**Hand-over: handbrake lever for a mid-size van**

The customer builds delivery vans and needs a floor-mounted handbrake lever that works the rear brakes through one cable. Drivers use it about ten times a working day for ten years, often in gloves. Volume is 120,000 a year. It is a cheap to middle product: price decides, but a loose or rough lever comes back as a complaint.

**What it must do**
- Pull the cable at least 30 mm, within 45° of lift.
- Give 2,000 N in the cable for no more than 400 N at the middle of the grip. Nothing may yield at 400 N.
- Hold by itself, in steps of at most 3 mm of cable. A knock must not free it.
- Release with the thumb of the same hand, at 30 N or less.
- Light a 12 V dashboard lamp by the first step. The lamp's one wire has a plug for a 6.3 x 0.8 mm blade, which takes up to 80 N to push on; the van's body is the return.
- Close the opening in the floor trim to fingers and dirt at every lever position. It need not be watertight.

**What it must fit**
- Three M8 floor bolts. From the front one, the second is 76 mm behind; the third is 111 mm behind, 45.5 mm to the side and 9 mm lower.
- The cable rises 35.5 mm behind the front bolt, 13 mm towards the third bolt's side. It has 3.5 mm strand and a rigid M6 end; its casing's ferrule fits a 12 mm spigot.
- The trim is 2.5 mm thick, with a 178 x 53 mm opening, corners R15.
- At most 430 mm along the van with the lever down, and 1.4 kg.

The cab sees -30 to 80 °C, wet boots and road salt.

**Our side:** presses, welding, machining, moulding, heat treatment, plating and paint in house; regular suppliers for castings, forgings, headed parts, springs, rubber, sewn trim, fasteners and electrical parts.

---

**What the hand and the cable ask for**

1. **Load cases.** The hand gives 400 N at 272.5 mm from the pivot, or 109 Nm. Three cases follow: hand against cable, the ratchet holding alone, and a sideways shove on the grip.

2. **Cable radius: 48 mm.** 30 mm of cable in 45° needs at least 38 mm of radius; 2,000 N from 400 N allows at most 54 mm. At 48 mm the ratio is 272.5 / 48 = 5.7, so 400 N gives about 2,300 N. A swing of 40° pulls 48 x 0.698 = 33.5 mm. A hand radius of 330 mm would ease the pull, but makes the unit about 445 mm long, over the limit.

3. **A curved track, not a pin.** A cable pinned to the arm at 48 mm would wander 48 x (1 - cos 20°) = 2.9 mm sideways over the swing and work its rigid end against the guide. A pressed track on the arm's cable side keeps the cable on one vertical line. The M6 end passes up through a tubular anchor, and its nut seats above the arm's back, where a socket reaches it.

**Holding the load, and letting it go**

4. **Teeth on the floor side, pawl on the lever.** A pawl on the bracket would need its release carried across the pivot. On the lever, a 3.6 mm rod with one small jog runs from the thumb button to the pawl.

5. **Thirteen clicks of 3°.** Each takes 48 x 0.0524 = 2.5 mm of cable. The sector is 4.76 mm 42CrMo4 with teeth from radius 59.4 to 62 mm. The cable's 110 Nm puts about 1.8 kN on one tooth. Sector and pawl are hardened to 50 HRC for wear.

6. **A pawl that pulls itself in.** The steep flanks are radial, and the pawl's pin lies so that the load draws the nose inward by 18°. The load holds it in up to a friction coefficient of tan 18° = 0.32. The driver must lift by up to 1° before the button frees it, so the upper stop lies 1° past the last click.

7. **Button.** It travels 7 mm and ends flush with the grip. Its spring (1 mm wire, 9.2 mm mean diameter, 12 coils) has a rate of 80,000 / (8 x 9.2³ x 12) = 1.07 N/mm. Compressed by 14 to 21 mm, it gives 15 to 22 N.

**One web inside the fork**

8. **Bracket.** A single S500MC web, 3.42 mm thick, stands inside the lever's fork with the sector riveted to its face, so teeth and pawl work in the fork's middle plane. Two feet bend one way and the lower rear foot the other, to meet the bolts. A second web outside the fork would be stiffer sideways, but one of 60 x 90 mm adds 145 g, and mass is already tight.

9. **Hub.** The cable pulls 17 mm beside the fork's middle: 2,300 x 0.017 = 39 Nm of twist. A welded hub fills the fork's width and carries two PTFE-lined bushes, centred 8.85 mm apart. The twist puts 4.4 kN on each. Half of the 1,900 N across the pivot (2,300 less the hand's 400) adds to it on one bush: 5.4 kN, or 67 MPa on 10 x 8 mm.

10. **Casing abutment.** A plain shelf would see 2,300 N at 11.15 mm from the web: 25.6 Nm, or 329 MPa across a 40 mm width, two thirds of the 500 MPa of S500MC before any local peak. A strap from its outer edge back to the web closes a triangle instead. An acetal guide tube snaps into it and gives the ferrule its 12 mm spigot.

11. **Lever.** The arm is an inverted U of 2.66 mm S355, 19.05 mm wide inside, so a stock 19.05 x 1.5 mm tube fits its nose. At the nose the tube sees 400 x 74.5 mm = 29.8 Nm on 337 mm³, or 88 MPa. A rubber buffer takes the lever at rest; a steel edge on the sector stands 0.8 mm behind it for a heavy hand.

**The lamp and the hole in the trim**

12. **Switch.** The near cheek's heel holds a plunger in when the lever is down. The plunger closes the contact 1.6° up. Current returns through frame, screw and bracket, so one wire is enough. The frame is 1.21 mm steel; its lug may still be too weak for the plug's push.

13. **Boot.** Two leather panels and a collar, 1 mm thick, have slack folded in for the swing. A rigid cover would need a long slot that lets fingers in. Twelve staples hold the hem to a PP frame, whose five barbs catch 4.3 mm down: leather 1, staple crown 0.6, trim 2.5, play 0.2.

**Making 120,000 a year**

- *Bracket, abutment, arm, track:* press tools; one thickness each, rounded bends. Bracket with abutment and hub is zinc plated after welding; the arm with tube, track and anchor is painted after welding.
- *Sector, pawl:* blanked, working flanks broached, then quenched and tempered; tooth roots are rounded.
- *Pins and hub:* cold headed. The pins have one shoulder each, so riveting leaves the joint free. The hub is reamed after welding, and its bore is plugged during plating.
- *Grip tube, anchor:* sawn from stock tube.
- *Rod:* wire, thread rolled, then bent.
- *Button, rod guide, guide tube, pawl spacers (acetal), grip (TPE), switch body (PA6), plunger (acetal), boot frame (PP):* injection moulded; button, rod guide, spacers, grip and boot frame have draft.
- *Buffer:* moulded EPDM.
- *Springs:* coiled. *Switch frame and terminal:* stamped. *Contact:* headed brass.
- *Boot panels:* leather shaped over a last and trimmed; the collar is die cut.
- *Bought:* rivets, bushes, M3 screw and lock washer, staples.

**Order of assembly**

1. Weld abutment and hub to the bracket; ream, plug and plate.
2. Rivet on the sector; press in the bushes; fit the buffer.
3. Weld tube, track and anchor to the arm; paint.
4. Hook the rod into the pawl, slide both into the arm, add the spacers and rivet the pawl pin.
5. From the front, add guide, spring and button, then press on the grip.
6. Set the lever over hub and sector; insert and rivet the pivot pin.
7. Build the switch and screw it on; snap in the guide tube.
8. Sew the boot, staple it to its frame and draw it over the grip, holding the frame to the far side past the pin heads.
9. Test clicks, button force and lamp.

**Check against the brief**

| Target | Verdict |
|---|---|
| Cable 30 mm within 45° | Met: 33.5 mm in 40° |
| 2,000 N at 400 N | Likely: about 2,270 N, less up to 0.2 x 8.8 kN x 5 / 48 = 0.18 kN for bush friction; drag of pawl and boot to be measured |
| No yield at 400 N | Not shown: estimated local peaks of 360 to 430 MPa (abutment, lower rivet, front bolt seat) against the 500 MPa of S500MC; arm, pins and welds to be worked out, permanent set to be tested |
| Steps of 3 mm | Met: 2.5 mm |
| Safe against a knock | Not shown: the load holds the pawl in up to a friction of 0.32; knocks to be tested, also with worn teeth |
| Thumb 30 N | Likely: 22 N at full stroke, plus friction; to be tested |
| Lamp by first step | Met: 1.6° of 3° |
| Plug push 80 N | Doubtful: 80 N x 5.9 mm bends the 7 mm wide lug to 276 MPa, and DC01 may yield from 140 MPa; needs a thicker lug or stronger steel, then to be tested |
| Opening closed at every position | To be tested |
| Bolts, cable, trim | Met: 9 mm holes, two of them slotted, 76 and 111 mm back, the last 45.5 mm aside and 9 mm down; cable 35.5 mm back, 13 mm aside; 12 mm spigot; 177.4 x 52.4 mm clip with barbs for 2.5 mm trim |
| 430 mm long | Met: about 390 mm over boot and button |
| 1.4 kg | Missed: about 1.47 kg, estimated |
| Ten years, gloves, -30 to 80 °C, salt | To be tested |
| Price | Not costed; to be done before release |

**What stays open.** The single web gives sideways: an estimated 7 mm at the grip for 100 N, and a slight set at 200 N. That may come back as a loose lever: the customer must say what shove it has to take, and web or feet be stiffened to suit. The 3.42 mm bracket and the steel hub cost the mass target. Before release the lever arm must therefore give up at least 1.47 - 1.40 = 0.07 kg through a thinner sheet, its thickness to be worked out for 400 N and for a sideways shove; the grip may give a little more, and as 1.47 kg is an estimate, the first lighter levers must be weighed. With the lever down the boot's rear seam is just taut, and its collar can slide back on the grip, which needs a groove to hold it, not drawn yet. Bracket and abutment are S500MC because the 430 MPa peak is 75 MPa more than S355 bears; 500 MPa is 70 MPa above it without a change of shape. It costs more per kilo, and the ribbed feet need a press trial. The model doesn't have the lighter lever arm yet: its sheet is still 2.66 mm thick.

design.py (build123d, millimetres) builds the pieces and their assembly, and ends with product, the parts list, where each made piece names the folder of its shop programs. Its other words: bodies: what moves as one, the first standing still; joins: how the copies of a body hold; joints: a tree, each at 0 in the pose drawn; after: joints that move first; holds_by: the pair that keeps a setting, or hand, or load; stops: copies that meet at the end of a range; loops: pins that close a linkage; followers: pushed along until they touch; springs: their two ends; order: each copy with the way it comes from, and how far; show: about six seconds of the product at work; stands: false if it is held, hung or bolted down; mounted: what a wall, door or bench holds; set: formed after fitting; along: threaded on before the wire is fixed; slings: cloth or cord fast to two bodies; part_of: the larger machine; yearly: how many are made in a year; spec: the ratings, loads, sizes and flows of such a product. Part 1 of 2:

FILE: design.py
"""The van's up is +y, its front +x."""
import functools
from math import atan, ceil, cos, degrees, exp, pi, radians, sin, tan

from build123d import *

# Sheet, tube and wire have stock sizes. An outline's corners are (x, y) or (x, y, radius).
# The cable with its casing and nut, the floor bolts, and the lamp with its fuse and wire belong to the van.

# Bracket: z = 0 is the web's far face.
PLATE, WEB_Z = 3.42, 29
FLOOR_HOLE = 9  # ISO 273 clearance for the M8 floor bolts
MIDDLE_FOOT = (-68.5, -43, -56.5, 12)  # from x, to x, the hole's x and length
FRONT_FOOT = (7.5, 33.5, 19.5, FLOOR_HOLE)
REAR_FOOT = (-108.5, -78.5, -91.5, 13)
FOOT_BEND, FOOT_HIGH, FOOT_HOLE_Z, FOOT_CORNER = 5.2, 37.5, 27.5, 9
REAR_SOLE, REAR_BEND, REAR_DEEP, REAR_HOLE_Z = -9, FOOT_BEND, 28, -18
RIBS = [(-92.5, -0.5), (20.5, 20)]
RIB_R, RIB_TIP_R, RIB_LONG, RIB_SUNK = 7.5, 3.9, 29.5, -0.6
WINDOW_W, WINDOW_TOP = 30, 41
SILL_Y, SILL_TOP = 11.5, 22  # a sill closes the window's foot, and the abutment is welded all along it
PAWL_ROOM_Y = 71.5  # the web is cut down to here, so that the pawl never has to pass beside it

# Abutment and guide tube
STRAP_W, STRAP_HIGH, STRAP_TOP = 22, 30, 3.8
STRAP_SLOPE, STRAP_LAP = 50, 7
SLOT_W, SLOT_LONG, SLOT_AT = 7, 13, 12.4  # for the cable, up the slope from its heel
WING_W, WING_Z, WING_ROOT = 40, (-1, 18), 3.3
GUIDE_D, GUIDE_LONG, GUIDE_COLLAR = 12, 21, (16, 3.5)
GUIDE_BORES = (8.5, 6.8)  # at mouth and tip; the cable's M6 end passes
GUIDE_HOLE, GUIDE_BARB, GUIDE_NOSE = 9.5, 0.4, 2.5
LEG_W, LEG_T, GUIDE_SLIT = 3.5, 1, 1  # two thin legs carry the barbs, between two stubs that centre the tube

# Lever: the pivot is the origin, x runs along the grip, z = 0 lies midway between the cheeks
PIVOT = (-64, 84)
POSE = 29  # the grip's angle to the floor
CLICK, CLICKS, CLICKS_ON = 3, 13, 7  # degrees a click, clicks in all, clicks applied
REST = POSE - CLICKS_ON * CLICK
EASE = 1  # the lift that frees the pawl, also at the last click
FULL = REST + CLICKS * CLICK + EASE
TUBE_D, TUBE_WALL = 19.05, 1.5
TUBE_FROM, TUBE_TO, AXIS_Y = 168, 293.5, 29
ARM_T, ARM_BEND = 2.66, 6
ARM_REAR, ARM_NOSE, STRIKER_Y = -17.5, 198, -46.5
BELLY, CHIN = (50, -28), (ARM_NOSE, 19)  # ends of the cheeks' straight lower edge
GAP = TUBE_D / 2  # from the middle to each cheek
CHEEK_Z, BACK_Y = GAP + ARM_T, AXIS_Y + GAP
CHEEK_TOP = BACK_Y - ARM_BEND
FAR_CHEEK = [(ARM_REAR, CHEEK_TOP), (ARM_REAR, ARM_REAR, 15), (*BELLY, 30), (*CHIN, 3), (ARM_NOSE, CHEEK_TOP)]
NEAR_CHEEK = [FAR_CHEEK[0], (ARM_REAR, STRIKER_Y, 1.5), (2, STRIKER_Y, 10), *FAR_CHEEK[2:]]
LIGHTENING = [((102, 9.5), 26), ((134, 15), 18)]  # holes in both cheeks
PIVOT_PIN, PAWL_PIN = (9.97, 8, 16, 11.5), (8, 6.5, 13, 9.5)  # diameters: body, tail, head, riveted head; the pivot is 10 f7 once plated
PIN_HEAD, PIN_SET = 2.6, 1.6
PIN_RELIEF = 0.5  # under the head, so that the shoulder seats whatever the fork's width
HEAD_Z = -CHEEK_Z - PIN_RELIEF
BUSH_BORE, BUSH_D, BUSH_LONG, BUSH_FLANGE, BUSH_WALL = 10, 12, 9, 18, 1  # ISO 3547 flanged bush, steel with a PTFE lining
HUB_D, HUB_COLLAR, HUB_HALF = 18, 24, GAP - BUSH_WALL - 0.1  # it spans the fork, and takes the twist of the cable's pull
SPACER_D = 13
PAWL_PLAY = 0.4  # at each side, so that a narrow fork cannot pinch the pawl
PLAY, END_PLAY = 0.2, 0.15  # on a diameter, and at each side

# Cable track and anchor
CABLE_R, CABLE_D = 48, 3.5
STUD_ROOM = 6.6  # the cable's rigid M6 end has this much all along the anchor's axis, past the track's wall and under its lip
ANCHOR_D, ANCHOR_WALL = 9.525, 1.3
ANCHOR_X, ANCHOR_FROM, ANCHOR_TO = CABLE_R + (STUD_ROOM - CABLE_D) / 2, 8, 42  # it ends above the arm's back, so that the cable's M6 nut, washer and socket are clear
TRACK_T, TRACK_BEND = 2.28, 2
TRACK_HIGH = (ANCHOR_D + STUD_ROOM) / 2 + TRACK_T
TRACK_IN, TRACK_OUT, TRACK_FROM, TRACK_ARC = 33, 52.5, -52, 52

# Ratchet and rest buffer
SECTOR_T, ROOT_R, TIP_R = 4.76, 59.4, 62
TIP_ROUND, ROOT_ROUND, NOSE_ROUND = 0.25, 0.3, 0.35
PAWL_T = 3.42  # thinner than the sector, to allow for its side play
NOSE_ANGLE, PAWL_AT, PAWL_HUB, PAWL_TAIL = -16, (72, 3), 8.8, 6.5
STOP_GAP, STOP_X = 0.8, (26, 47.5)  # the lower stop lies so far under the arm's back at rest
SECTOR_WINDOW = ((26, 4), 17)
RIVET_D, RIVET_HEAD = 6, (12, 2.4)  # JIS B 1213 flat head, which the cheek passes
RIVET_R, RIVET_ANGLES = 44, (-14, 26)
BUFFER_D, BUFFER_HIGH, BUFFER_NECK, BUFFER_BARB = 14, 8, 8, 10
BUFFER_ALONG = 0.19  # its place along the cheek's lower edge

# Release
STROKE, CLICK_STROKE = 7, 4  # the button's travel, and enough of it to pass a tooth
ROD_D, ROD_EYE, ROD_BEND, ROD_HOOK = 3.6, 4.2, 5.4, 8
ROD_SIDE, ROD_JOG, ROD_JOG_X = 7.2, 20, 150
THREAD_D, THREAD_PITCH, THREAD_LONG = 4, 0.7, 9  # M4
BUTTON_D, BUTTON_LONG, BUTTON_WALL, BUTTON_CAP = 16, 20, 1.5, 2.5
BOSS_D, BOSS_FROM = 7.6, 3
KEY_W, KEY_LONG, KEY_PLAY = 2, 10.5, 0.4  # keeps the button from unscrewing
CUP_D, CUP_BORE, CUP_DEEP, CUP_FLOOR, CUP_STEP = 15.6, 11.5, 20, 2, 1.5
FLUTE_R, FLUTE_DEEP = 4, 0.5  # in the guide's mouth, opposite the key: the stub of the button's gate runs clear in it
HOOK_X = PAWL_AT[0] + STROKE / 2
PAWL_SWING = ceil(degrees(2 * atan(STROKE / 2 / (AXIS_Y - PAWL_AT[1]))))
BUTTON_X = TUBE_TO + CUP_STEP + STROKE
ROD_END = BUTTON_X + BOSS_FROM + THREAD_LONG
SPRING_X = TUBE_TO - CUP_DEEP + CUP_FLOOR
BUTTON_SPRING = (1, 10.2, BUTTON_X + BUTTON_LONG - BUTTON_CAP - SPRING_X, 58, 12)  # wire, outside, fitted, free, coils

# Grip
GRIP_FROM, GRIP_TO = 201, 315
GRIP_D, GRIP_TIP_D, GRIP_ROUND = 31, 29, 4
GRIP_BORE, GRIP_LIP = 18.5, 2  # stretched over the tube
PIP_X, PIP_D, PIP_HIGH = 282, 6, 1  # two pips in the grip snap into the tube
DRAFT = tan(radians(0.6))

# Switch: x runs along the plunger from the contact face, z = 0 lies on the web.
# It earths the lamp through terminal, spring, contact, frame, screw and bracket.
STRIP, STRIP_BEND = 1.21, 0.8  # the frame's lug bears the push of the lamp's plug
SWITCH_LONG, SWITCH_W, SWITCH_HIGH = 11, 9, 11
SCREW_AT, LUG_W, LUG_Y = (-5.5, -7.5), 7, (-11.5, 10.5)
SCREW_D, SCREW_LONG, SCREW_HEAD = 3, 5, (5.6, 2.4)  # ISO 7045
SPRING_WASHER_OD, SPRING_WASHER_S, SPRING_WASHER_B = 6.2, 0.8, 1.3  # DIN 127 B
PEG_Y, PEG_W, PEG_DEEP, PEG_HOLE = 7.5, 3, 2.5, 3.7
PLUNGER_Y, PLUNGER_Z = -39.5, 6.5
PLUNGER_HEAD, PLUNGER_STEM = (6, 7), 4
PLUNGER_TRAVEL, PLUNGER_PRESSED = 2.5, 1  # it closes 1.6 degrees up, and never bottoms
TAIL_D, TAIL_LONG, TAIL_HEAD = 2.5, 13.5, 3.8  # its staked head keeps the plunger in
CONTACT_D, CONTACT_T, CONTACT_HUB = 8, 0.8, (5.5, 3)
SEAT_D, SEAT_T = 8.4, 1.2
SPIGOT, SPIGOT_R, STAKE_D, STAKE_T = 4.2, 0.8, 6, 0.7  # square, so that the terminal cannot turn
BLADE_W, BLADE_T, BLADE_END, BLADE_EYE = 6.3, 0.8, 16, (12, 1.7)  # DIN 46244 tab 6.3 x 0.8
SWITCH_SPRING = (0.6, 7.6, SWITCH_LONG - SEAT_T - BLADE_T - CONTACT_T, 11.5, 4)

# Boot: the origin lies under the middle of its frame, z = 0 at the seam.
BOOT_AT, BOOT_LEAN, LEATHER = (-36.5, 33), -3, 1
FRAME_L, FRAME_W, FRAME_R = 194, 69, 23
FRAME_RAIL, FRAME_HIGH, FRAME_WALL, FRAME_EDGE = 10.5, 7, 2, 3
CLIP_ROOT = 2.2  # the blade tapers from this, and is about as thick as the frame's wall at mid height
CLIP_X, CLIP_DEEP, CLIP_FADE = 15, 15, 20  # the blade starts here, stands so deep, and fades over this length
TRIM_T = 2.5  # the van's floor trim, in whose opening the frame snaps
HOOK_W, HOOK_T, HOOK_BARB, HOOK_NOSE = 10, 1.2, 0.8, 2.5
HEM_W, HEM_ROLL, HEM_NOTCH = 10.5, 1.1, 3.5
LAP = 6  # at each seam: the near panel lies over the far one, and both over the collar
STAPLE_CROWN, STAPLE_LEG, STAPLE_WIRE, STAPLE_HOLE = 11.4, 6, (0.6, 0.75), 1.2
STAPLE_PITCH, STAPLE_SHIFT, STAPLE_IN, STAPLE_TURN = 39.5, 6, 5.5, 30
HOOK_CATCH = LEATHER + STAPLE_WIRE[0] + TRIM_T + PLAY  # the barbs reach past hem, staples' crowns and trim
HOOK_XS = (STAPLE_SHIFT - STAPLE_PITCH, STAPLE_SHIFT + STAPLE_PITCH)  # on the far rail; one more stands at each end, and one on the blade
COLLAR_X, COLLAR_GAP = 230, 0.3  # its mouth along the lever, and between its ends
# Sections above the hem: rear x, y, front x, y, height near and far, width of the shoulder, depth of the tuck.
# The tuck is the slack that the leather needs at full lift.
TUCK_FULL = 34  # a tuck so deep would press the panels together
BOOT_ROWS = [
    (-97.5, 9, 94, 20, 42, 25, 29, 0), (-97, 11, 87, 39, 40, 25, 38, 0), (-96.5, 13, 80, 57, 39, 25, 36, 2),
    (-96, 15, 82, 65, 39, 25, 40, 21), (-95.5, 17.5, 88, 73, 39, 25, 44, 24), (-95.5, 22, 92, 78, 39, 25, 46, 2),
    (-97, 41, 94, 90, 37, 24, 46, 0), (-93, 61, 99, 101, 35, 23, 46, 0), (-82, 79, 104, 110, 34, 22, 46, 0),
    (-66, 93, 108, 118, 32, 22, 46, 0), (-45, 108, 111, 125, 30, 21, 44, 0), (-23, 122, 114, 131, 29, 21, 38, 0),
    (-2, 135, 118, 137, 24, 20, 28, 0), (31, 140, 122, 143, 18, 18, 30, 0), (63, 159, 127, 149, 17.5, 17.5, 27, 0),
    (92, 178, 130, 156, 17, 17.5, 21, 0), (114, 194, 133, 162.5, 16.5, 17.5, 19, 0)]
NEAR_FOLDS = [(-30, 119, 130, 107, 8, 5), (-85, 81, 15, 101, 5, 5), (-60, 97, 5, 110, -3, 5)]  # from x, y, to x, y, height, half width
FAR_FOLDS = [(-70, 17, 170, 42, -10, 6), (-10, 112, 170, 104, -7, 5), (10, 132, 180, 122, 7, 5)]

MID_Z = WEB_Z - SECTOR_T / 2
CABLE_X, CABLE_Z = PIVOT[0] + CABLE_R, CHEEK_Z + ANCHOR_D / 2 - SECTOR_T / 2  # in the bracket
NEAR_HIGH, FAR_HIGH = FRAME_W + 2 * LEATHER - MID_Z, MID_Z
FRAME_Z, CORNER_X, CORNER_Y = (NEAR_HIGH - FAR_HIGH) / 2, FRAME_L / 2 - FRAME_R, FRAME_W / 2 - FRAME_R
COLLAR_R = GRIP_D / 2 + LEATHER - 0.3  # stretched over the grip
SLANT = POSE - BOOT_LEAN  # between the collar's mouth and its seam
NECK_R = COLLAR_R + LEATHER
COLLAR_MID = (NECK_R + LEATHER) * tan(radians(SLANT))  # from the mouth to the middle of that seam


def polar(r, angle):
    return r * cos(radians(angle)), r * sin(radians(angle))


def on_bracket(angle, x, y, pivot=PIVOT):
    """Where a point of the lever lies on the bracket when the lever stands at that angle."""
    return tuple(Vector(pivot) + Vector(x, y).rotate(Axis.Z, angle))[:2]


def on_sector(angle, x, y):
    return on_bracket(angle, x, y, (0, 0))


ON_WEB = Pos(0, 0, WEB_Z)
LEVER = Pos(*PIVOT, MID_Z) * Rot(0, 0, POSE)
BOOT = Pos(*BOOT_AT, MID_Z) * Rot(0, 0, BOOT_LEAN)
SWITCH = Pos(*on_bracket(REST, ARM_REAR + PLUNGER_PRESSED - PLUNGER_HEAD[0] - PLUNGER_TRAVEL - STRIP, PLUNGER_Y), WEB_Z + PLATE) * Rot(0, 0, REST)
EDGE = Vector(CHIN) - Vector(BELLY)
BUFFER_AT = on_bracket(REST, *tuple(Vector(BELLY) + EDGE * BUFFER_ALONG + EDGE.normalized().rotate(Axis.Z, -90) * BUFFER_D / 2)[:2])
PEG_X = SCREW_AT[0] - LUG_W / 2 - STRIP_BEND - STRIP / 2
SCREW_HOLE, PEG_AT = (tuple((SWITCH * Pos(p)).position)[:2] for p in (SCREW_AT, (PEG_X, PEG_Y)))
RIVETS = [on_bracket(a, RIVET_R, 0) for a in RIVET_ANGLES]
WEB_HOLES = [(PIVOT, HUB_D + 0.1), (BUFFER_AT, BUFFER_NECK), (PEG_AT, PEG_HOLE), *((at, RIVET_D + PLAY) for at in RIVETS)]
FOOT_ROOT, REAR_ROOT = FOOT_BEND + PLATE, REAR_SOLE + REAR_BEND + PLATE
WEB = [(REAR_FOOT[0], REAR_ROOT), (REAR_FOOT[1], REAR_ROOT), (REAR_FOOT[1], 17, 4.5), (MIDDLE_FOOT[0], 17, 4.5), (MIDDLE_FOOT[0], FOOT_ROOT),
       (MIDDLE_FOOT[1], FOOT_ROOT), (MIDDLE_FOOT[1], 19, 2.9), (-35, 19, 6), (CABLE_X - WINDOW_W / 2, SILL_Y, 1.5), (3.8, SILL_Y, 1.5),
       (3.8, 19, 1.6), (FRONT_FOOT[0], 19, 1.6), (FRONT_FOOT[0], FOOT_ROOT), (45.5, FOOT_ROOT, 2.5), (45.5, 14.5, 2.5), (36.5, 14.5, 2),
       (36.5, 66, 12), (26, 78, 8), (14, 78, 3), (9, PAWL_ROOM_Y, 5), (-10, PAWL_ROOM_Y, 10), (-10, 101, 25), (-23, 117, 8), (-82, 102, 15),
       (-112, 56, 20), (-114.5, 21, 4), (REAR_FOOT[0], 15, 1.5), (REAR_FOOT[0], 11.5, 1.5), (-116, 11.5, 3), (-116, 3, 3), (REAR_FOOT[0], 3, 1.5)]
WINDOW = [(CABLE_X + side * WINDOW_W / 2, y, r) for side, y, r in ((-1, SILL_TOP, 6), (1, SILL_TOP, 3), (1, WINDOW_TOP, 3), (-1, WINDOW_TOP, 3))]
# The steep flanks are radial. Their push passes 18 degrees inside the pawl's pin, so the load draws the nose in against friction.
TEETH = [(*polar(r, REST + NOSE_ANGLE + CLICK * k), edge) for k in range(CLICKS + 1) for r, edge in ((TIP_R, TIP_ROUND), (ROOT_R, ROOT_ROUND))][1:]
SECTOR = [(-8, -17, 20), (*polar(58, -24), 5), *TEETH, (*polar(ROOT_R, FULL + NOSE_ANGLE + CLICK), 1),
          *((*on_sector(REST, x, BACK_Y - STOP_GAP), 2) for x in STOP_X[::-1]), (-8, 18, 20),  # the lower stop
          (*on_sector(FULL, ARM_REAR, BACK_Y - 4), 2), (*on_sector(FULL, ARM_REAR, BACK_Y + 5), 1),  # the upper stop
          (*on_sector(FULL, ARM_REAR - 10, BACK_Y + 2), 4)]
SECTOR_HOLES = [((0, 0), HUB_D + 0.1), SECTOR_WINDOW, *((polar(RIVET_R, a), RIVET_D + PLAY) for a in RIVET_ANGLES)]
PAWL = [(*polar(ROOT_R + 0.05, NOSE_ANGLE), NOSE_ROUND), (*polar(66.5, NOSE_ANGLE), 1.5), (PAWL_AT[0] + PAWL_HUB + 2, PAWL_AT[1] - 5, 9),
        (HOOK_X + PAWL_TAIL, AXIS_Y + PAWL_TAIL, 5.5), (HOOK_X - PAWL_TAIL, AXIS_Y + PAWL_TAIL, 5.5), (PAWL_AT[0] - PAWL_HUB, PAWL_AT[1] + 2, 12),
        (*polar(63.2, NOSE_ANGLE + 4), 3)]


def profile(corners):
    """A face from corners (x, y) or (x, y, radius)."""
    face = Face(Wire.make_polygon([c[:2] for c in corners]))
    for x, y, r in (c for c in corners if len(c) > 2):
        face = face.fillet_2d(r, [face.vertices().sort_by_distance((x, y, 0))[0]])
    return face if face.normal_at().Z > 0 else -face


def pierced(corners, holes):
    """An outline with round holes (centre, diameter)."""
    with BuildSketch() as face:
        add(profile(corners))
        for at, d in holes:
            with Locations(at):
                Circle(d / 2, mode=Mode.SUBTRACT)
    return face.sketch


def mirrored(side):
    return [*side, *((-x, *rest) for x, *rest in side[::-1])]


def turned(corners, arc=360):
    """A solid about z from corners (r, z) or (r, z, radius)."""
    with BuildPart() as body:
        with BuildSketch(Plane.XZ):
            add(profile(corners))
        revolve(axis=Axis.Z, revolution_arc=arc)
    return body.part


def ring(outside, bore, long):
    with BuildPart() as body:
        with BuildSketch():
            Circle(outside / 2)
            Circle(bore / 2, mode=Mode.SUBTRACT)
        extrude(amount=long)
    return body.part


def ribs(less=0):
    """The beads of the rear and front legs: cones with a round end."""
    r = RIB_R - less
    bead = turned([(0, -r), (r + 0.9, -r, r - 0.1), (RIB_TIP_R - less, RIB_LONG), (0, RIB_LONG)])
    return [Pos(*at, RIB_SUNK) * Rot(-90, 0, 0) * Rot(0, 0, 90) * bead for at in RIBS]


def foot_face(foot, root, end, hole_z):
    """A foot seen from below, from the end of its bend to its tip."""
    x0, x1, hole_x, hole_long = foot
    with BuildSketch() as face:
        add(profile([(x0, root), (x1, root), (x1, end, FOOT_CORNER), (x0, end, FOOT_CORNER)]))
        with Locations((hole_x, hole_z)):
            if hole_long > FLOOR_HOLE:
                SlotOverall(hole_long, FLOOR_HOLE, mode=Mode.SUBTRACT)
            else:
                Circle(FLOOR_HOLE / 2, mode=Mode.SUBTRACT)
    return face.sketch


def make_bracket():
    short = (0, FOOT_ROOT, FOOT_ROOT, FOOT_HIGH, FOOT_HOLE_Z)
    rear = (REAR_SOLE, REAR_ROOT, -REAR_BEND, -REAR_DEEP, REAR_HOLE_Z)
    with BuildPart() as bracket:
        with BuildSketch():
            add(pierced(WEB, [*WEB_HOLES, (SCREW_HOLE, SCREW_D)]))
            add(profile(WINDOW), mode=Mode.SUBTRACT)
        extrude(amount=PLATE)
        for foot, sole, root, centre, end, hole_z in ((MIDDLE_FOOT, *short), (FRONT_FOOT, *short), (REAR_FOOT, *rear)):
            with BuildSketch(Plane.XZ.offset(-root)):
                with Locations((foot[0], 0)):
                    Rectangle(foot[1] - foot[0], PLATE, align=Align.MIN)
            revolve(axis=Axis((0, root, centre), (-centre, 0, 0)), revolution_arc=90)
            with BuildSketch(Plane.XZ.offset(-sole)):
                add(foot_face(foot, centre, end, hole_z))
            extrude(amount=-PLATE)
        with BuildPart():
            add(ribs())
            with BuildSketch(Plane.YZ):
                add(profile([(REAR_SOLE + PLATE / 2, PLATE / 2, REAR_BEND + PLATE / 2), (60, PLATE / 2), (60, -20), (REAR_SOLE + PLATE / 2, -20)]))
            extrude(amount=120, both=True, mode=Mode.SUBTRACT)
        add(ribs(PLATE), mode=Mode.SUBTRACT)
    return bracket.part

def make_abutment():
    """x = 0 on the cable. The wings bear on the web's sill; the slotted leg laps the web above its window."""
    face_y, half = SILL_Y - PLATE, tan(radians(STRAP_SLOPE / 2))
    crest = face_y + FOOT_ROOT + STRAP_TOP + FOOT_ROOT * half
    heel = crest + (STRAP_HIGH - 2 * PLATE) / tan(radians(STRAP_SLOPE))
    toe, neck = heel + FOOT_BEND * half + STRAP_LAP, STRAP_HIGH - FOOT_ROOT
    with BuildPart() as abutment:
        with BuildSketch(Plane.YZ):
            add(profile([(face_y, neck - 0.5), (face_y, STRAP_HIGH, FOOT_ROOT), (crest, STRAP_HIGH, FOOT_ROOT),
                         (heel, 2 * PLATE, FOOT_BEND), (toe, 2 * PLATE), (toe, PLATE), (heel - PLATE * half, PLATE, FOOT_ROOT),
                         (crest - PLATE * half, STRAP_HIGH - PLATE, FOOT_BEND), (SILL_Y, STRAP_HIGH - PLATE, FOOT_BEND), (SILL_Y, neck - 0.5)]))
        extrude(amount=STRAP_W / 2, both=True)
        with BuildSketch(Plane((0, heel, 2 * PLATE), x_dir=(1, 0, 0), z_dir=(0, *polar(1, 90 - STRAP_SLOPE)))):
            with Locations((0, -SLOT_AT)):
                SlotOverall(SLOT_LONG, SLOT_W, rotation=90)
        extrude(amount=-PLATE, mode=Mode.SUBTRACT)
        with BuildSketch(Plane.XZ.offset(-SILL_Y)):
            add(abutment_face())
        extrude(amount=PLATE)
    return abutment.part

def abutment_face():
    side = [(WING_W / 2, WING_Z[0], 2), (WING_W / 2, WING_Z[1], 2), (STRAP_W / 2, WING_Z[1], WING_ROOT), (STRAP_W / 2, STRAP_HIGH - FOOT_ROOT)]
    return pierced(mirrored(side), [((0, CABLE_Z), GUIDE_HOLE)])


def make_guide_tube():
    """z = 0 on the abutment's face. The casing's ferrule slides over it and bears on the collar; the slit spigot snaps in."""
    neck, hook = (GUIDE_HOLE - PLAY) / 2, -PLATE - 2 * END_PLAY
    mouth, tip = (d / 2 for d in GUIDE_BORES)
    collar, high = GUIDE_COLLAR[0] / 2, GUIDE_COLLAR[1]
    under, inside = (Align.CENTER, Align.CENTER, Align.MAX), neck - LEG_T
    with BuildPart() as tube:
        add(turned([(tip, hook - GUIDE_NOSE), (neck - GUIDE_BARB, hook - GUIDE_NOSE), (neck + GUIDE_BARB, hook - 0.6),
                    (neck + GUIDE_BARB, hook), (neck, hook), (neck, 0), (collar, 0), (collar, high), (GUIDE_D / 2, high, 0.3),
                    (GUIDE_D / 2, GUIDE_LONG, 0.5), (mouth + 0.6, GUIDE_LONG), (mouth, GUIDE_LONG - 1)]))
        with BuildSketch():
            Rectangle(GUIDE_D, GUIDE_D)
            Rectangle(2 * (inside - GUIDE_SLIT), GUIDE_D, mode=Mode.SUBTRACT)
            with GridLocations(2 * inside + GUIDE_D, 0, 2, 1):
                Rectangle(GUIDE_D, LEG_W, mode=Mode.SUBTRACT)
        extrude(amount=-GUIDE_D, mode=Mode.SUBTRACT)
        with Locations((0, 0, -PLATE)):
            Box(2 * inside, GUIDE_D, GUIDE_D, align=under, mode=Mode.SUBTRACT)
    return tube.part


def cheek_holes(end):
    """End 0 takes the pins' bodies, end 1 their tails."""
    return [((0, 0), round(PIVOT_PIN[end], 1) + 0.1), (PAWL_AT, PAWL_PIN[end] + 0.1), *LIGHTENING]


def make_lever_arm():
    with BuildPart() as arm:
        with BuildSketch(Plane.YZ.offset(ARM_REAR)):
            with Locations((CHEEK_TOP - ARM_BEND, 0)):
                RectangleRounded(4 * ARM_BEND + 2 * ARM_T, 2 * CHEEK_Z, ARM_BEND + ARM_T)
                RectangleRounded(4 * ARM_BEND, 2 * GAP, ARM_BEND, mode=Mode.SUBTRACT)
        extrude(amount=ARM_NOSE - ARM_REAR)
        split(bisect_by=Plane.XZ.offset(-CHEEK_TOP), keep=Keep.BOTTOM)
        for z, corners, end in ((-CHEEK_Z, FAR_CHEEK, 0), (GAP, NEAR_CHEEK, 1)):
            with BuildSketch(Plane.XY.offset(z)):
                add(pierced(corners, cheek_holes(end)))
            extrude(amount=ARM_T)
    return arm.part


def make_grip_tube():
    with BuildPart() as tube:
        add(ring(TUBE_D, TUBE_D - 2 * TUBE_WALL, TUBE_TO - TUBE_FROM))
        with Locations(Plane.YZ * Pos(0, PIP_X - TUBE_FROM)):
            Hole(PIP_D / 2)
    return tube.part


def make_cable_anchor():
    return ring(ANCHOR_D, ANCHOR_D - 2 * ANCHOR_WALL, ANCHOR_TO - ANCHOR_FROM)


def track_faces(inner, outer):
    """The track's two faces in section, (r, z, radius), from the base outward."""
    wall, small, large = CABLE_R - CABLE_D / 2, TRACK_BEND, TRACK_BEND + TRACK_T
    return ([(inner, 0), (wall, 0, large), (wall, TRACK_HIGH - TRACK_T, small), (outer, TRACK_HIGH - TRACK_T)],
            [(inner, TRACK_T), (wall - TRACK_T, TRACK_T, small), (wall - TRACK_T, TRACK_HIGH, large), (outer, TRACK_HIGH)])


def make_cable_track():
    under, over = track_faces(TRACK_IN, TRACK_OUT)
    return turned(under + over[::-1], TRACK_ARC)


def make_sector():
    with BuildPart() as sector:
        with BuildSketch():
            add(pierced(SECTOR, SECTOR_HOLES))
        extrude(amount=SECTOR_T / 2, both=True)
    return sector.part


def make_pawl():
    with BuildPart() as pawl:
        with BuildSketch():
            add(pierced(PAWL, [(PAWL_AT, PAWL_PIN[0] + PLAY), ((HOOK_X, AXIS_Y), ROD_EYE)]))
        extrude(amount=PAWL_T / 2, both=True)
    return pawl.part


def pin_section(pin, riveted=True):
    """A shoulder pin: the near cheek is riveted tight on its shoulder; the far cheek rides on its body, clear of the head."""
    body, tail, head, closed = (d / 2 for d in pin)
    end = [(tail, CHEEK_Z), (closed, CHEEK_Z), (closed, CHEEK_Z + PIN_SET, 1), (0, CHEEK_Z + PIN_SET)]
    long = CHEEK_Z + PIN_SET * (closed / tail) ** 2 * 0.97
    return [(0, HEAD_Z - PIN_HEAD), (head, HEAD_Z - PIN_HEAD, 1), (head, HEAD_Z), (body, HEAD_Z), (body, GAP, 0.3), (tail, GAP),
            *(end if riveted else [(tail, long, 0.8), (0, long)])]


def make_pivot_pin():
    return turned(pin_section(PIVOT_PIN))


def make_pawl_pin():
    return turned(pin_section(PAWL_PIN))


def make_pivot_hub():
    """z = 0 midway between the cheeks. Its collar is welded to the web, and the sector sits on its body."""
    bore, body, seat = BUSH_D / 2, HUB_D / 2, SECTOR_T / 2 + PLATE
    side = [(bore, BUSH_WALL - HUB_HALF), (bore + BUSH_WALL, -HUB_HALF), (body, -HUB_HALF, 0.5), (body, seat), (HUB_COLLAR / 2, seat),
            (HUB_COLLAR / 2, HUB_HALF, 0.5), (bore + BUSH_WALL, HUB_HALF), (bore, HUB_HALF - BUSH_WALL)]
    return turned(side)


def make_pivot_bush():
    """z = 0 under the flange."""
    bore, neck, rim, tip = BUSH_BORE / 2, BUSH_D / 2, BUSH_FLANGE / 2, BUSH_WALL - BUSH_LONG
    return turned([(bore, tip), (neck - 0.2, tip), (neck, tip + 0.6), (neck, 0), (rim, 0), (rim, BUSH_WALL), (bore, BUSH_WALL, 0.9)])


def make_pawl_spacer():
    """Two of them centre the pawl on the sector; they pass outside the teeth."""
    bore, rim, long = (PAWL_PIN[0] + PLAY) / 2, SPACER_D / 2, GAP - PAWL_T / 2 - PAWL_PLAY
    return turned([(bore, 0), (rim, 0), (rim - long * DRAFT, long), (bore + long * DRAFT, long)])


def make_buffer():
    neck = BUFFER_NECK / 2
    return turned([(0, BUFFER_HIGH), (BUFFER_D / 2, BUFFER_HIGH, 1), (BUFFER_D / 2, 0), (neck, 0), (neck, -PLATE), (BUFFER_BARB / 2, -PLATE),
                   (BUFFER_BARB / 2, -PLATE - 0.8), (neck - 1, -PLATE - 4), (0, -PLATE - 4)])


JOG_RUN = ROD_SIDE / tan(radians(ROD_JOG))
ROD_PATH = [(ROD_END - THREAD_LONG - 1, 0, 0), (ROD_JOG_X, 0, 0), (ROD_JOG_X - JOG_RUN, 0, -ROD_SIDE), (HOOK_X, 0, -ROD_SIDE), (HOOK_X, 0, ROD_HOOK)]


def make_release_rod():
    with BuildPart() as rod:
        with BuildLine():
            FilletPolyline(*ROD_PATH, radius=ROD_BEND)
        with BuildSketch(Plane.YZ.offset(ROD_PATH[0][0])):
            Circle(ROD_D / 2)
        sweep()
        with BuildSketch(Plane.YZ.offset(ROD_PATH[0][0])):
            Circle(THREAD_D / 2)
        extrude(amount=THREAD_LONG + 1)
    return rod.part


def key(wide, long, inner):
    """The guide's key or the button's slot: from that radius outward along -x, and from z = 0 up."""
    side = [(wide / 2, 0), (wide / 2 - long * DRAFT, long)]
    return extrude(Plane.YZ.offset(-inner) * profile(mirrored(side)), BUTTON_D / 2 + 0.6 - inner, (-1, 0, 0), mode=Mode.PRIVATE)


def make_button():
    r, under, core, floor = BUTTON_D / 2, BUTTON_LONG - BUTTON_CAP, (THREAD_D - THREAD_PITCH) / 2, BOSS_FROM + THREAD_LONG + 1
    lean = 1.5 * BUTTON_LONG * DRAFT
    with BuildPart() as button:
        add(turned([(0, BUTTON_LONG), (r - lean, BUTTON_LONG, 3), (r, 0), (r - BUTTON_WALL, 0), (r - BUTTON_WALL - lean, under, 0.8),
                    (BOSS_D / 2, under), (BOSS_D / 2 - lean, BOSS_FROM), (THREAD_D / 2, BOSS_FROM), (THREAD_D / 2, floor),
                    (core, floor), (core, floor + 3), (0, floor + 4)]))
        add(key(KEY_W + KEY_PLAY, KEY_LONG + KEY_PLAY, CUP_BORE / 2), mode=Mode.SUBTRACT)
    return button.part


def make_rod_guide():
    """z = 0 on the tube's end. The spring sits in the cup; the button runs in the mouth and stops on the step."""
    top, mouth, outside, lean = GRIP_TO - GRIP_LIP - TUBE_TO, BUTTON_D / 2 + END_PLAY, TUBE_D / 2 + 0.15, CUP_DEEP * DRAFT
    eye = THREAD_D / 2 + PLAY
    with BuildPart() as guide:
        add(turned([(eye, -CUP_DEEP), (CUP_D / 2 - lean, -CUP_DEEP, 1), (CUP_D / 2, 0), (outside - lean, 0),
                    (outside, top), (mouth + lean, top), (mouth, CUP_STEP), (CUP_BORE / 2 + lean, CUP_STEP),
                    (CUP_BORE / 2, CUP_FLOOR - CUP_DEEP, 0.5), (eye, CUP_FLOOR - CUP_DEEP)]))
        with Locations((mouth + FLUTE_DEEP - FLUTE_R, 0, CUP_STEP)):
            Cone(FLUTE_R, FLUTE_R + lean, top - CUP_STEP, align=(Align.CENTER, Align.CENTER, Align.MIN), mode=Mode.SUBTRACT)
        add(Pos(0, 0, CUP_STEP) * key(KEY_W, KEY_LONG, BUTTON_D / 2 - BUTTON_WALL))
    return guide.part


def make_grip():
    long, bore, lip = GRIP_TO - GRIP_FROM, GRIP_BORE / 2, BUTTON_D / 2 + 0.4
    with BuildPart() as grip:
        add(turned([(bore + 1, 0), (GRIP_D / 2, 0), (GRIP_TIP_D / 2, long, GRIP_ROUND), (lip, long),
                    (lip, long - GRIP_LIP), (bore, long - GRIP_LIP), (bore, 2)]))
        for side in (1, -1):
            with BuildSketch(Plane((side * (bore - PIP_HIGH), 0, PIP_X - GRIP_FROM), z_dir=(side, 0, 0))):
                Circle(PIP_D / 2 - PLAY)
            extrude(amount=2 * PIP_HIGH)
    return grip.part


def coil(wire, outside, fitted, free, coils):
    return ring(outside, outside - 2 * wire, fitted)


def make_button_spring():
    return coil(*BUTTON_SPRING)


def make_switch_spring():
    return coil(*SWITCH_SPRING)


def stem(play=0):
    return RectangleRounded(PLUNGER_STEM + play, PLUNGER_STEM + play, 0.4, mode=Mode.PRIVATE)


def spigot(play=0):
    return RectangleRounded(SPIGOT + play, SPIGOT + play, SPIGOT_R, mode=Mode.PRIVATE)


def make_switch_frame():
    outer, x0, x1 = STRIP_BEND + STRIP, -SWITCH_LONG - STRIP, STRIP
    windows = (0, stem(2 * PLAY)), (x0, spigot(PLAY))
    with BuildPart() as frame:
        with BuildSketch(Plane.XZ):
            add(profile([(x0, SWITCH_HIGH), (x0, 0, outer), (x1, 0, outer), (x1, SWITCH_HIGH), (0, SWITCH_HIGH),
                         (0, STRIP, STRIP_BEND), (-SWITCH_LONG, STRIP, STRIP_BEND), (-SWITCH_LONG, SWITCH_HIGH)]))
        extrude(amount=SWITCH_W / 2, both=True)
        fillet(frame.edges().filter_by(Axis.X).group_by(Axis.Z)[-1], 2)
        with BuildSketch():
            with Locations((SCREW_AT[0], sum(LUG_Y) / 2)):
                RectangleRounded(LUG_W, LUG_Y[1] - LUG_Y[0], 1)
            with Locations(SCREW_AT):
                Circle(SCREW_D / 2 + 0.2, mode=Mode.SUBTRACT)
        extrude(amount=STRIP)
        with BuildSketch(Plane.XZ.offset(-PEG_Y)):  # a peg against turning
            add(profile([(SCREW_AT[0], 0), (SCREW_AT[0], STRIP), (PEG_X - STRIP / 2, STRIP, outer), (PEG_X - STRIP / 2, -PEG_DEEP),
                         (PEG_X + STRIP / 2, -PEG_DEEP), (PEG_X + STRIP / 2, 0, STRIP_BEND)]))
        extrude(amount=PEG_W / 2, both=True)
        for x, window in windows:
            with BuildSketch(Plane.YZ.offset(x)):
                add(Pos(0, PLUNGER_Z) * window)
            extrude(amount=STRIP, mode=Mode.SUBTRACT)
    return frame.part


def make_switch_body(staked=True):
    """Carries the terminal clear of the frame and guides the plunger's tail; z = 0 on the rear upright."""
    bore = TAIL_D + PLAY
    head = ring(STAKE_D, bore, STAKE_T)
    spare = 0 if staked else head.volume / (spigot().area - pi * bore**2 / 4)
    with BuildPart() as body:
        Cylinder(SEAT_D / 2, SEAT_T, align=(Align.CENTER, Align.CENTER, Align.MIN))
        with BuildSketch(Plane.XY.offset(-STRIP - spare)):
            add(spigot())
        extrude(amount=STRIP + SEAT_T + BLADE_T + 2 * spare)
        Hole(bore / 2)
        if staked:
            add([Pos(0, 0, z) * head for z in (-STRIP - STAKE_T, SEAT_T + BLADE_T)])
    return body.part


def make_terminal():
    with BuildPart() as terminal:
        with BuildSketch():
            Circle(SEAT_D / 2)
            add(profile([(-BLADE_W / 2, 0), (BLADE_W / 2, 0), (BLADE_W / 2, BLADE_END, 1), (-BLADE_W / 2, BLADE_END, 1)]))
            add(spigot(PLAY), mode=Mode.SUBTRACT)
            with Locations((0, BLADE_EYE[0])):
                Circle(BLADE_EYE[1] / 2, mode=Mode.SUBTRACT)
        extrude(amount=BLADE_T)
    return terminal.part


def make_contact():
    """z = 0 on the face that meets the frame; it slips over the plunger's tail, and the spring, which its hub centres, holds it on the shoulder."""
    bore, hub, long = (TAIL_D + PLAY) / 2, CONTACT_HUB[0] / 2, CONTACT_HUB[1]
    return turned([(bore, -long), (hub, -long), (hub, -CONTACT_T), (CONTACT_D / 2, -CONTACT_T), (CONTACT_D / 2, 0), (bore, 0)])


def make_plunger(staked=True):
    neck = STRIP + PLUNGER_TRAVEL
    with BuildPart() as plunger:
        with BuildSketch():
            with Locations((neck + PLUNGER_HEAD[0] / 2, 0)):
                RectangleRounded(*PLUNGER_HEAD, 0.6)
        extrude(amount=PLUNGER_STEM / 2, both=True)
        with BuildSketch(Plane.YZ):
            add(stem())
        extrude(amount=neck)
        with BuildSketch(Plane.YZ):
            Circle(TAIL_D / 2)
        extrude(amount=-TAIL_LONG)
        with BuildSketch(Plane.YZ.offset(-TAIL_LONG)):
            Circle((TAIL_HEAD if staked else TAIL_D) / 2)
        extrude(amount=-STAKE_T * (1 if staked else (TAIL_HEAD / TAIL_D) ** 2))
    return plunger.part


def oblong(inset):
    return RectangleRounded(FRAME_L - 2 * inset, FRAME_W - 2 * inset, FRAME_R - inset, mode=Mode.PRIVATE)


HOOK_IN = FRAME_RAIL - CLIP_ROOT  # from the frame's rim to the hooks' outer faces
HOOKS = [Pos(HOOK_XS[1], FRAME_W / 2 - HOOK_IN), *(Pos(x, HOOK_IN - FRAME_W / 2) * Rot(0, 0, 180) for x in HOOK_XS),
         *(Rot(0, 0, a) * Pos(0, FRAME_L / 2 - HOOK_IN) for a in (90, -90))]


def hook_windows():
    """Under each barb, for the mould's core."""
    return [place * Pos(0, HOOK_BARB / 2) * Rectangle(HOOK_W + 1, 3 * HOOK_BARB, mode=Mode.PRIVATE) for place in HOOKS]


def make_boot_frame():
    """z = 0 on the hem, +z away from the boot; +y is the near side."""
    lean, top = 2 * DRAFT * (HOOK_CATCH + FRAME_WALL), HOOK_CATCH + HOOK_NOSE
    side = [(-HOOK_T - lean, -FRAME_WALL), (-lean, -FRAME_WALL), (0, HOOK_CATCH), (HOOK_BARB, HOOK_CATCH), (HOOK_BARB - 0.02, HOOK_CATCH + 0.5),
            (-HOOK_T / 2, top), (-HOOK_T, top)]
    hook = extrude(Plane.YZ * profile(side), HOOK_W, both=True) & extrude(Pos(0, 0, -FRAME_WALL) * Rectangle(HOOK_W, HOOK_W), 2 * top, taper=1)
    with BuildPart() as frame:
        with BuildSketch():
            add(oblong(PLAY))
        extrude(amount=-FRAME_HIGH, taper=-1)
        fillet(frame.edges().group_by(Axis.Z)[-1], FRAME_EDGE)
        with BuildSketch(Plane.XY.offset(-FRAME_WALL)):
            add(oblong(PLAY + FRAME_WALL))
        extrude(amount=-FRAME_HIGH, taper=-1, mode=Mode.SUBTRACT)
        fillet(frame.edges().filter_by_position(Axis.Z, -FRAME_WALL - 0.01, -FRAME_WALL + 0.01), FRAME_EDGE - FRAME_WALL)
        with BuildPart():  # the blade that leads into the trim's opening, round the front corner
            with BuildSketch():
                add(oblong(HOOK_IN))
            extrude(amount=CLIP_DEEP, taper=1)
            with BuildSketch(Plane.YZ.offset(CLIP_X)):
                Polygon((0, 0), (FRAME_W, 0), (FRAME_W, CLIP_DEEP), (CLIP_FADE, CLIP_DEEP), align=None)
            extrude(amount=FRAME_L, mode=Mode.INTERSECT)
            split(bisect_by=Plane((CLIP_X, 0, 0), z_dir=(1, 0, -3 * DRAFT)))
        with BuildSketch(Plane.XY.offset(-FRAME_WALL)):
            add(oblong(FRAME_RAIL))
        extrude(amount=CLIP_DEEP + FRAME_HIGH, taper=-1, mode=Mode.SUBTRACT)
        with BuildSketch():
            add(hook_windows())
        extrude(amount=-FRAME_WALL, mode=Mode.SUBTRACT)
        add([place * hook for place in HOOKS])
    return frame.part

def hem_opening(side):
    """What the hem of the near (1) or far (-1) panel leaves bare, in the plane y = 0."""
    upward = (Align.CENTER, Align.MAX)
    with BuildSketch() as opening:
        add(oblong(HOOK_IN - 0.3))
        with Locations((CLIP_X - 1, -1)):  # cut back round the blade
            Rectangle(FRAME_L, FRAME_W, align=Align.MIN, mode=Mode.INTERSECT)
        add(oblong(HEM_W))
        with GridLocations(2 * CORNER_X, 2 * (FRAME_W / 2 - HEM_W), 2, 2):  # notches that ease the corners
            RegularPolygon(HEM_NOTCH, 4)
        with Locations(HOOKS[:-2]):
            Trapezoid(2 * HOOK_W + 2, 5, 45)
        with Locations(STAPLES), GridLocations(STAPLE_CROWN - STAPLE_WIRE[0], 0, 2, 1):  # where the staples' legs pierce it
            Circle(STAPLE_HOLE / 2)
        if side > 0:  # cut back round the end hooks, and where it would lap the far hem
            with Locations((0, HOOK_W / 2 + 1)):
                Rectangle(FRAME_L - 2 * HOOK_IN + 4, FRAME_W / 2, align=upward)
            with Locations((0, LAP / 2 - FRAME_Z)):
                Rectangle(FRAME_L - 0.5, FRAME_W / 2, align=upward)
    return BOOT.inverse() * HEM * opening.sketch


def along_lever(x):
    """Puts a round piece's z on the grip's axis, from x forward."""
    return LEVER * Pos(x, AXIS_Y) * Rot(0, 90, 0)

def arch(f, wide, high, shoulder, wall):
    """A point at the fraction f of an arch, as (across, up): upright walls, round shoulders, a flat top."""
    shoulder, rise = min(shoulder, wide / 2), high - wall
    bow = pi / 4 * (shoulder + rise)
    run = 2 * min(f, 1 - f) * (wall + bow + wide / 2 - shoulder)
    turn = min(max((run - wall) / bow, 0), 1) * pi / 2
    across = shoulder * (1 - cos(turn)) + max(run - wall - bow, 0)
    return across if f < 0.5 else wide - across, min(run, wall) + rise * sin(turn)


def folds(point, side):
    """How far the leather stands proud here."""
    lift = 0
    for x0, y0, x1, y1, high, wide in NEAR_FOLDS if side > 0 else FAR_FOLDS:
        line, off = Vector(x1 - x0, y1 - y0), point - Vector(x0, y0)
        along = min(max(off.dot(line) / line.dot(line), 0), 1)
        lift += high * sin(pi * along) * exp(-(off.cross(line).Z / line.length / wide) ** 2)
    return lift


def boot_rows(side, steps=4):
    """The rows of the face on which the panels lap, at close steps from the hem to the collar."""
    high, rise, neck_high = (NEAR_HIGH - LEATHER, FRAME_R, COLLAR_R) if side > 0 else (FAR_HIGH, FRAME_R + LEATHER, NECK_R)
    half, reach = FRAME_L / 2 + LEATHER, NECK_R / cos(radians(SLANT))
    hem = [(less - half, y, half - less, y, high - less, FRAME_R + LEATHER - less, 0, high - rise)
           for y, less in ((0, HEM_ROLL), (2, 0.35), (4.5, 0), (FRAME_HIGH, 0))]
    x, y, _ = (BOOT.inverse() * along_lever(COLLAR_X - COLLAR_MID)).position
    neck = (x, y + reach, x, y - reach, neck_high, reach, 0, 0)
    keys = [hem[-1], *((*r[:4], r[4 if side > 0 else 5], *r[6:], LAP / 2) for r in BOOT_ROWS), neck]
    curves = [Edge.make_spline([(k, key[i], 0) for k, key in enumerate(keys)], parameters=list(range(len(keys)))) for i in range(8)]
    return hem + [[c.geom_adaptor().Value(k / steps).Y() for c in curves] for k in range(1, steps * (len(keys) - 1) + 1)]


@functools.cache
def boot_sections(side, count=56):
    """Outer and inner curves of the near (1) or far (-1) panel. Both run on past z = 0 by half the lap."""
    grid = []
    for x0, y0, x1, y1, top, shoulder, tuck, wall in boot_rows(side):
        chord, line = Vector(x1 - x0, y1 - y0), []
        for k in range(count + 1):
            across, up = arch(k / count, chord.length - tuck, top + LAP / 2, shoulder, wall + LAP / 2)
            point = Vector(x0, y0) + chord.normalized() * across
            swell = folds(point, side) / top - tuck * (across / chord.length) ** 1.5 / TUCK_FULL
            line.append(point + Vector(0, 0, side * (up - LAP / 2 + swell * max(up - wall - LAP / 2, 0))))
        grid.append(line)
    sections = []
    for i, line in enumerate(grid):
        square, skin = Vector(0, 0, 1).cross(line[-1] - line[0]), []
        for k, point in enumerate(line):
            tangent = line[k + 1] - line[k - 1] if 0 < k < count else Vector(0, 0, side * (count / 2 - k))
            onward = grid[i + 1][k] - grid[i - 1][k] if 0 < i < len(grid) - 1 else square
            skin.append(point + tangent.cross(onward).normalized() * LEATHER)
        sections.append([Edge.make_spline(points, parameters=list(range(count + 1))) for points in (skin, line)[::side]])
    return sections


def boot_panel(side):
    """One skin from the collar to the hem, which is turned under the frame."""
    sections = boot_sections(side)
    edge = sections[0][0]
    with BuildPart() as panel:
        extrude(Face(Wire([edge, Edge.make_line(edge @ 1, edge @ 0)])), LEATHER, (0, -1, 0))
        extrude(hem_opening(side), 2 * LEATHER, both=True, mode=Mode.SUBTRACT)
        add(Solid.make_loft([Wire([outer, Edge.make_line(outer @ 1, inner @ 1), inner, Edge.make_line(inner @ 0, outer @ 0)]) for outer, inner in sections]))
    return panel.part


def make_near_panel():
    return boot_panel(1)


def make_far_panel():
    return boot_panel(-1)


def make_boot_collar():
    # z = 0 at the mouth. A band of its own, sewn in aslant; its ends meet on top, where the panels cover them whole
    with BuildPart() as collar:
        with BuildSketch():
            Circle(COLLAR_R)
        extrude(amount=-3 * COLLAR_MID)
        split(bisect_by=Plane((0, 0, -COLLAR_MID - LAP), z_dir=(0, -sin(radians(SLANT)), cos(radians(SLANT)))))
        thicken(collar.faces().filter_by(GeomType.CYLINDER), -LEATHER, mode=Mode.REPLACE)
        with Locations((0, COLLAR_R)):
            Box(COLLAR_GAP, COLLAR_R, 6 * COLLAR_MID, mode=Mode.SUBTRACT)
    return collar.part


def make_staple():
    # Its legs are clinched behind the frame's rail
    (thick, wide), half, grip = STAPLE_WIRE, STAPLE_CROWN / 2, LEATHER + FRAME_WALL
    tip = half - (STAPLE_LEG - grip - thick)
    side = [(half - thick, 0), (half - thick, -grip), (tip, -grip), (tip, -grip - thick), (half, -grip - thick, 0.5), (half, thick, 0.7)]
    with BuildPart() as staple:
        with BuildSketch(Plane.XZ):
            add(profile(mirrored(side)))
        extrude(amount=wide / 2, both=True)
    return staple.part


def make_rivet():
    grip, rim, high = PLATE + SECTOR_T, RIVET_HEAD[0] / 2, RIVET_HEAD[1]
    side = [(0, high), (rim, high, 1), (rim, 0), (RIVET_D / 2, 0)]
    return turned([*side, *((r, -grip - z, *edge) for r, z, *edge in side[::-1])])


def make_spring_washer_washer():
    with BuildPart() as washer:
        Cylinder(SPRING_WASHER_OD / 2, SPRING_WASHER_S, align=(Align.CENTER, Align.CENTER, Align.MIN))
        Cylinder(SPRING_WASHER_OD / 2 - SPRING_WASHER_B, 3 * SPRING_WASHER_S, mode=Mode.SUBTRACT)
        with Locations(Location((SPRING_WASHER_OD / 2, 0, SPRING_WASHER_S / 2), (30, 0, 0))):  # the slanting split
            Box(SPRING_WASHER_OD / 2, 0.12 * SPRING_WASHER_B + 0.1, 4 * SPRING_WASHER_S, mode=Mode.SUBTRACT)
    return washer.part


def make_screw():
    rim, high = SCREW_HEAD[0] / 2, SCREW_HEAD[1]
    with BuildPart() as screw:
        add(turned([(0, -SCREW_LONG), (SCREW_D / 2, -SCREW_LONG), (SCREW_D / 2, 0), (rim, 0), (rim, high, rim / 2), (0, high)]))
        with BuildSketch(Plane.XY.offset(high)):
            Rectangle(SCREW_D, 0.7)
            Rectangle(0.7, SCREW_D)
        extrude(amount=-SCREW_D / 2, mode=Mode.SUBTRACT)
    return screw.part


HEM = BOOT * Pos(0, 0, FRAME_Z) * Rot(90, 0, 0)
STAPLES = [*(Pos(STAPLE_SHIFT + k * STAPLE_PITCH, y * (FRAME_W / 2 - STAPLE_IN)) for y in (1, -1) for k in (-1.5, -0.5, 0.5, 1.5)),
           *(Pos(x * CORNER_X, y * CORNER_Y) * Rot(0, 0, 90 * (1 - y) - STAPLE_TURN * x * y) * Pos(0, FRAME_R - STAPLE_IN - 1)
             for y in (1, -1) for x in (1, -1))]


def along_plunger(x):
    return SWITCH * Pos(x, 0, PLUNGER_Z) * Rot(0, 90, 0)


if __name__ == "__main__":
    spacer, rivet, staple, bush = make_pawl_spacer(), make_rivet(), make_staple(), make_pivot_bush()
    assembly = Compound(children=[
        ON_WEB * make_bracket(),  # Bracket-1
        ON_WEB * Pos(CABLE_X, 0) * make_abutment(),  # Abutment-1
        ON_WEB * Pos(CABLE_X, SILL_Y - PLATE, CABLE_Z) * Rot(90, 0, 0) * make_guide_tube(),  # Guide tube-1
        Pos(*PIVOT, MID_Z) * make_sector(),  # Sector-1
        *[ON_WEB * Pos(*at, PLATE) * rivet for at in RIVETS],  # Rivet
        Pos(*PIVOT, MID_Z) * make_pivot_hub(),  # Pivot hub-1
        *[Pos(*PIVOT, MID_Z) * Rot(a, 0, 0) * Pos(0, 0, HUB_HALF) * bush for a in (0, 180)],  # Pivot bush
        ON_WEB * Pos(*BUFFER_AT, PLATE) * make_buffer(),  # Buffer-1
        LEVER * make_lever_arm(),  # Lever arm-1
        along_lever(TUBE_FROM) * make_grip_tube(),  # Grip tube-1
        LEVER * Pos(0, 0, CHEEK_Z) * Rot(0, 0, TRACK_FROM) * make_cable_track(),  # Cable track-1
        LEVER * Pos(ANCHOR_X, ANCHOR_FROM, CHEEK_Z + ANCHOR_D / 2) * Rot(-90, 0, 0) * make_cable_anchor(),  # Cable anchor-1
        LEVER * make_pivot_pin(),  # Pivot pin-1
        LEVER * Pos(PAWL_AT) * make_pawl_pin(),  # Pawl pin-1
        *[LEVER * Pos(PAWL_AT) * Rot(a, 0, 0) * Pos(0, 0, PAWL_T / 2 + PAWL_PLAY) * spacer for a in (0, 180)],  # Pawl spacer
        LEVER * make_pawl(),  # Pawl-1
        LEVER * Pos(0, AXIS_Y) * make_release_rod(),  # Release rod-1
        along_lever(TUBE_TO) * make_rod_guide(),  # Rod guide-1
        along_lever(SPRING_X) * make_button_spring(),  # Button spring-1
        along_lever(BUTTON_X) * make_button(),  # Button-1
        along_lever(GRIP_FROM) * make_grip(),  # Grip-1
        SWITCH * make_switch_frame(),  # Switch frame-1
        along_plunger(-SWITCH_LONG) * make_switch_body(),  # Switch body-1
        along_plunger(SEAT_T - SWITCH_LONG) * make_terminal(),  # Terminal-1
        along_plunger(SEAT_T + BLADE_T - SWITCH_LONG) * make_switch_spring(),  # Switch spring-1
        along_plunger(0) * make_contact(),  # Contact-1
        SWITCH * Pos(0, 0, PLUNGER_Z) * make_plunger(),  # Plunger-1
        SWITCH * Pos(*SCREW_AT, STRIP) * make_spring_washer_washer(),  # Spring lock washer-1
        SWITCH * Pos(*SCREW_AT, STRIP + SPRING_WASHER_S) * make_screw(),  # Screw-1
        HEM * make_boot_frame(),  # Boot frame-1
        BOOT * make_near_panel(),  # Near boot panel-1
        BOOT * make_far_panel(),  # Far boot panel-1
        along_lever(COLLAR_X) * make_boot_collar(),  # Boot collar-1
        *[HEM * Pos(0, 0, LEATHER) * place * staple for place in STAPLES],  # Staple
    ])


def made(name, material, finish, **more):
    return {name: {"folder": name.lower().replace(" ", "_"), "material": material, "finish": finish, **more}}


def at(place, *point):
    return list((place * Pos(*point)).position)


def way(angle):
    return [*polar(1, angle), 0]


def put(*names, side, travel=40):
    return {"put": list(names), "from": side, "travel": travel}


def move(lift, button, seconds):
    return {"move": {"lift": lift, "button": button}, "seconds": seconds}


def click_to(lift):
    """The pawl climbs a tooth, and drops behind it."""
    return move(lift + EASE, CLICK_STROKE, 0.22), move(lift, 0, 0.08)


def lower_to(lift, start, seconds):
    """Ease the lever up, press the button, lower, and let go."""
    return (move(start + EASE, CLICK_STROKE, 0.3), move(start + EASE, STROKE, 0.1), move(lift + EASE, STROKE, seconds),
            move(lift + EASE, CLICK_STROKE, 0.1), move(lift, 0, 0.2))


UP, DOWN, AHEAD, BEHIND, UNDER = [0, 0, 1], [0, 0, -1], way(POSE), way(POSE + 180), way(BOOT_LEAN - 90)
HIDE, E_COAT, ZINC = "#4a5450 leather", "dark grey paint", "zinc steel"
HAND, THUMB = 400, 60  # newtons, at most
PULL = round(HAND * (COLLAR_X + GRIP_TO) / 2 / CABLE_R, -2)  # in the cable
product = {
    "name": "Parking brake lever",
    "yearly": 120000,
    "part_of": "van's parking brake",
    "stands": False,
    # The bracket is bolted to the floor, and the boot's frame snaps into the floor trim.
    "mounted": ["Bracket-1", "Boot frame-1"],
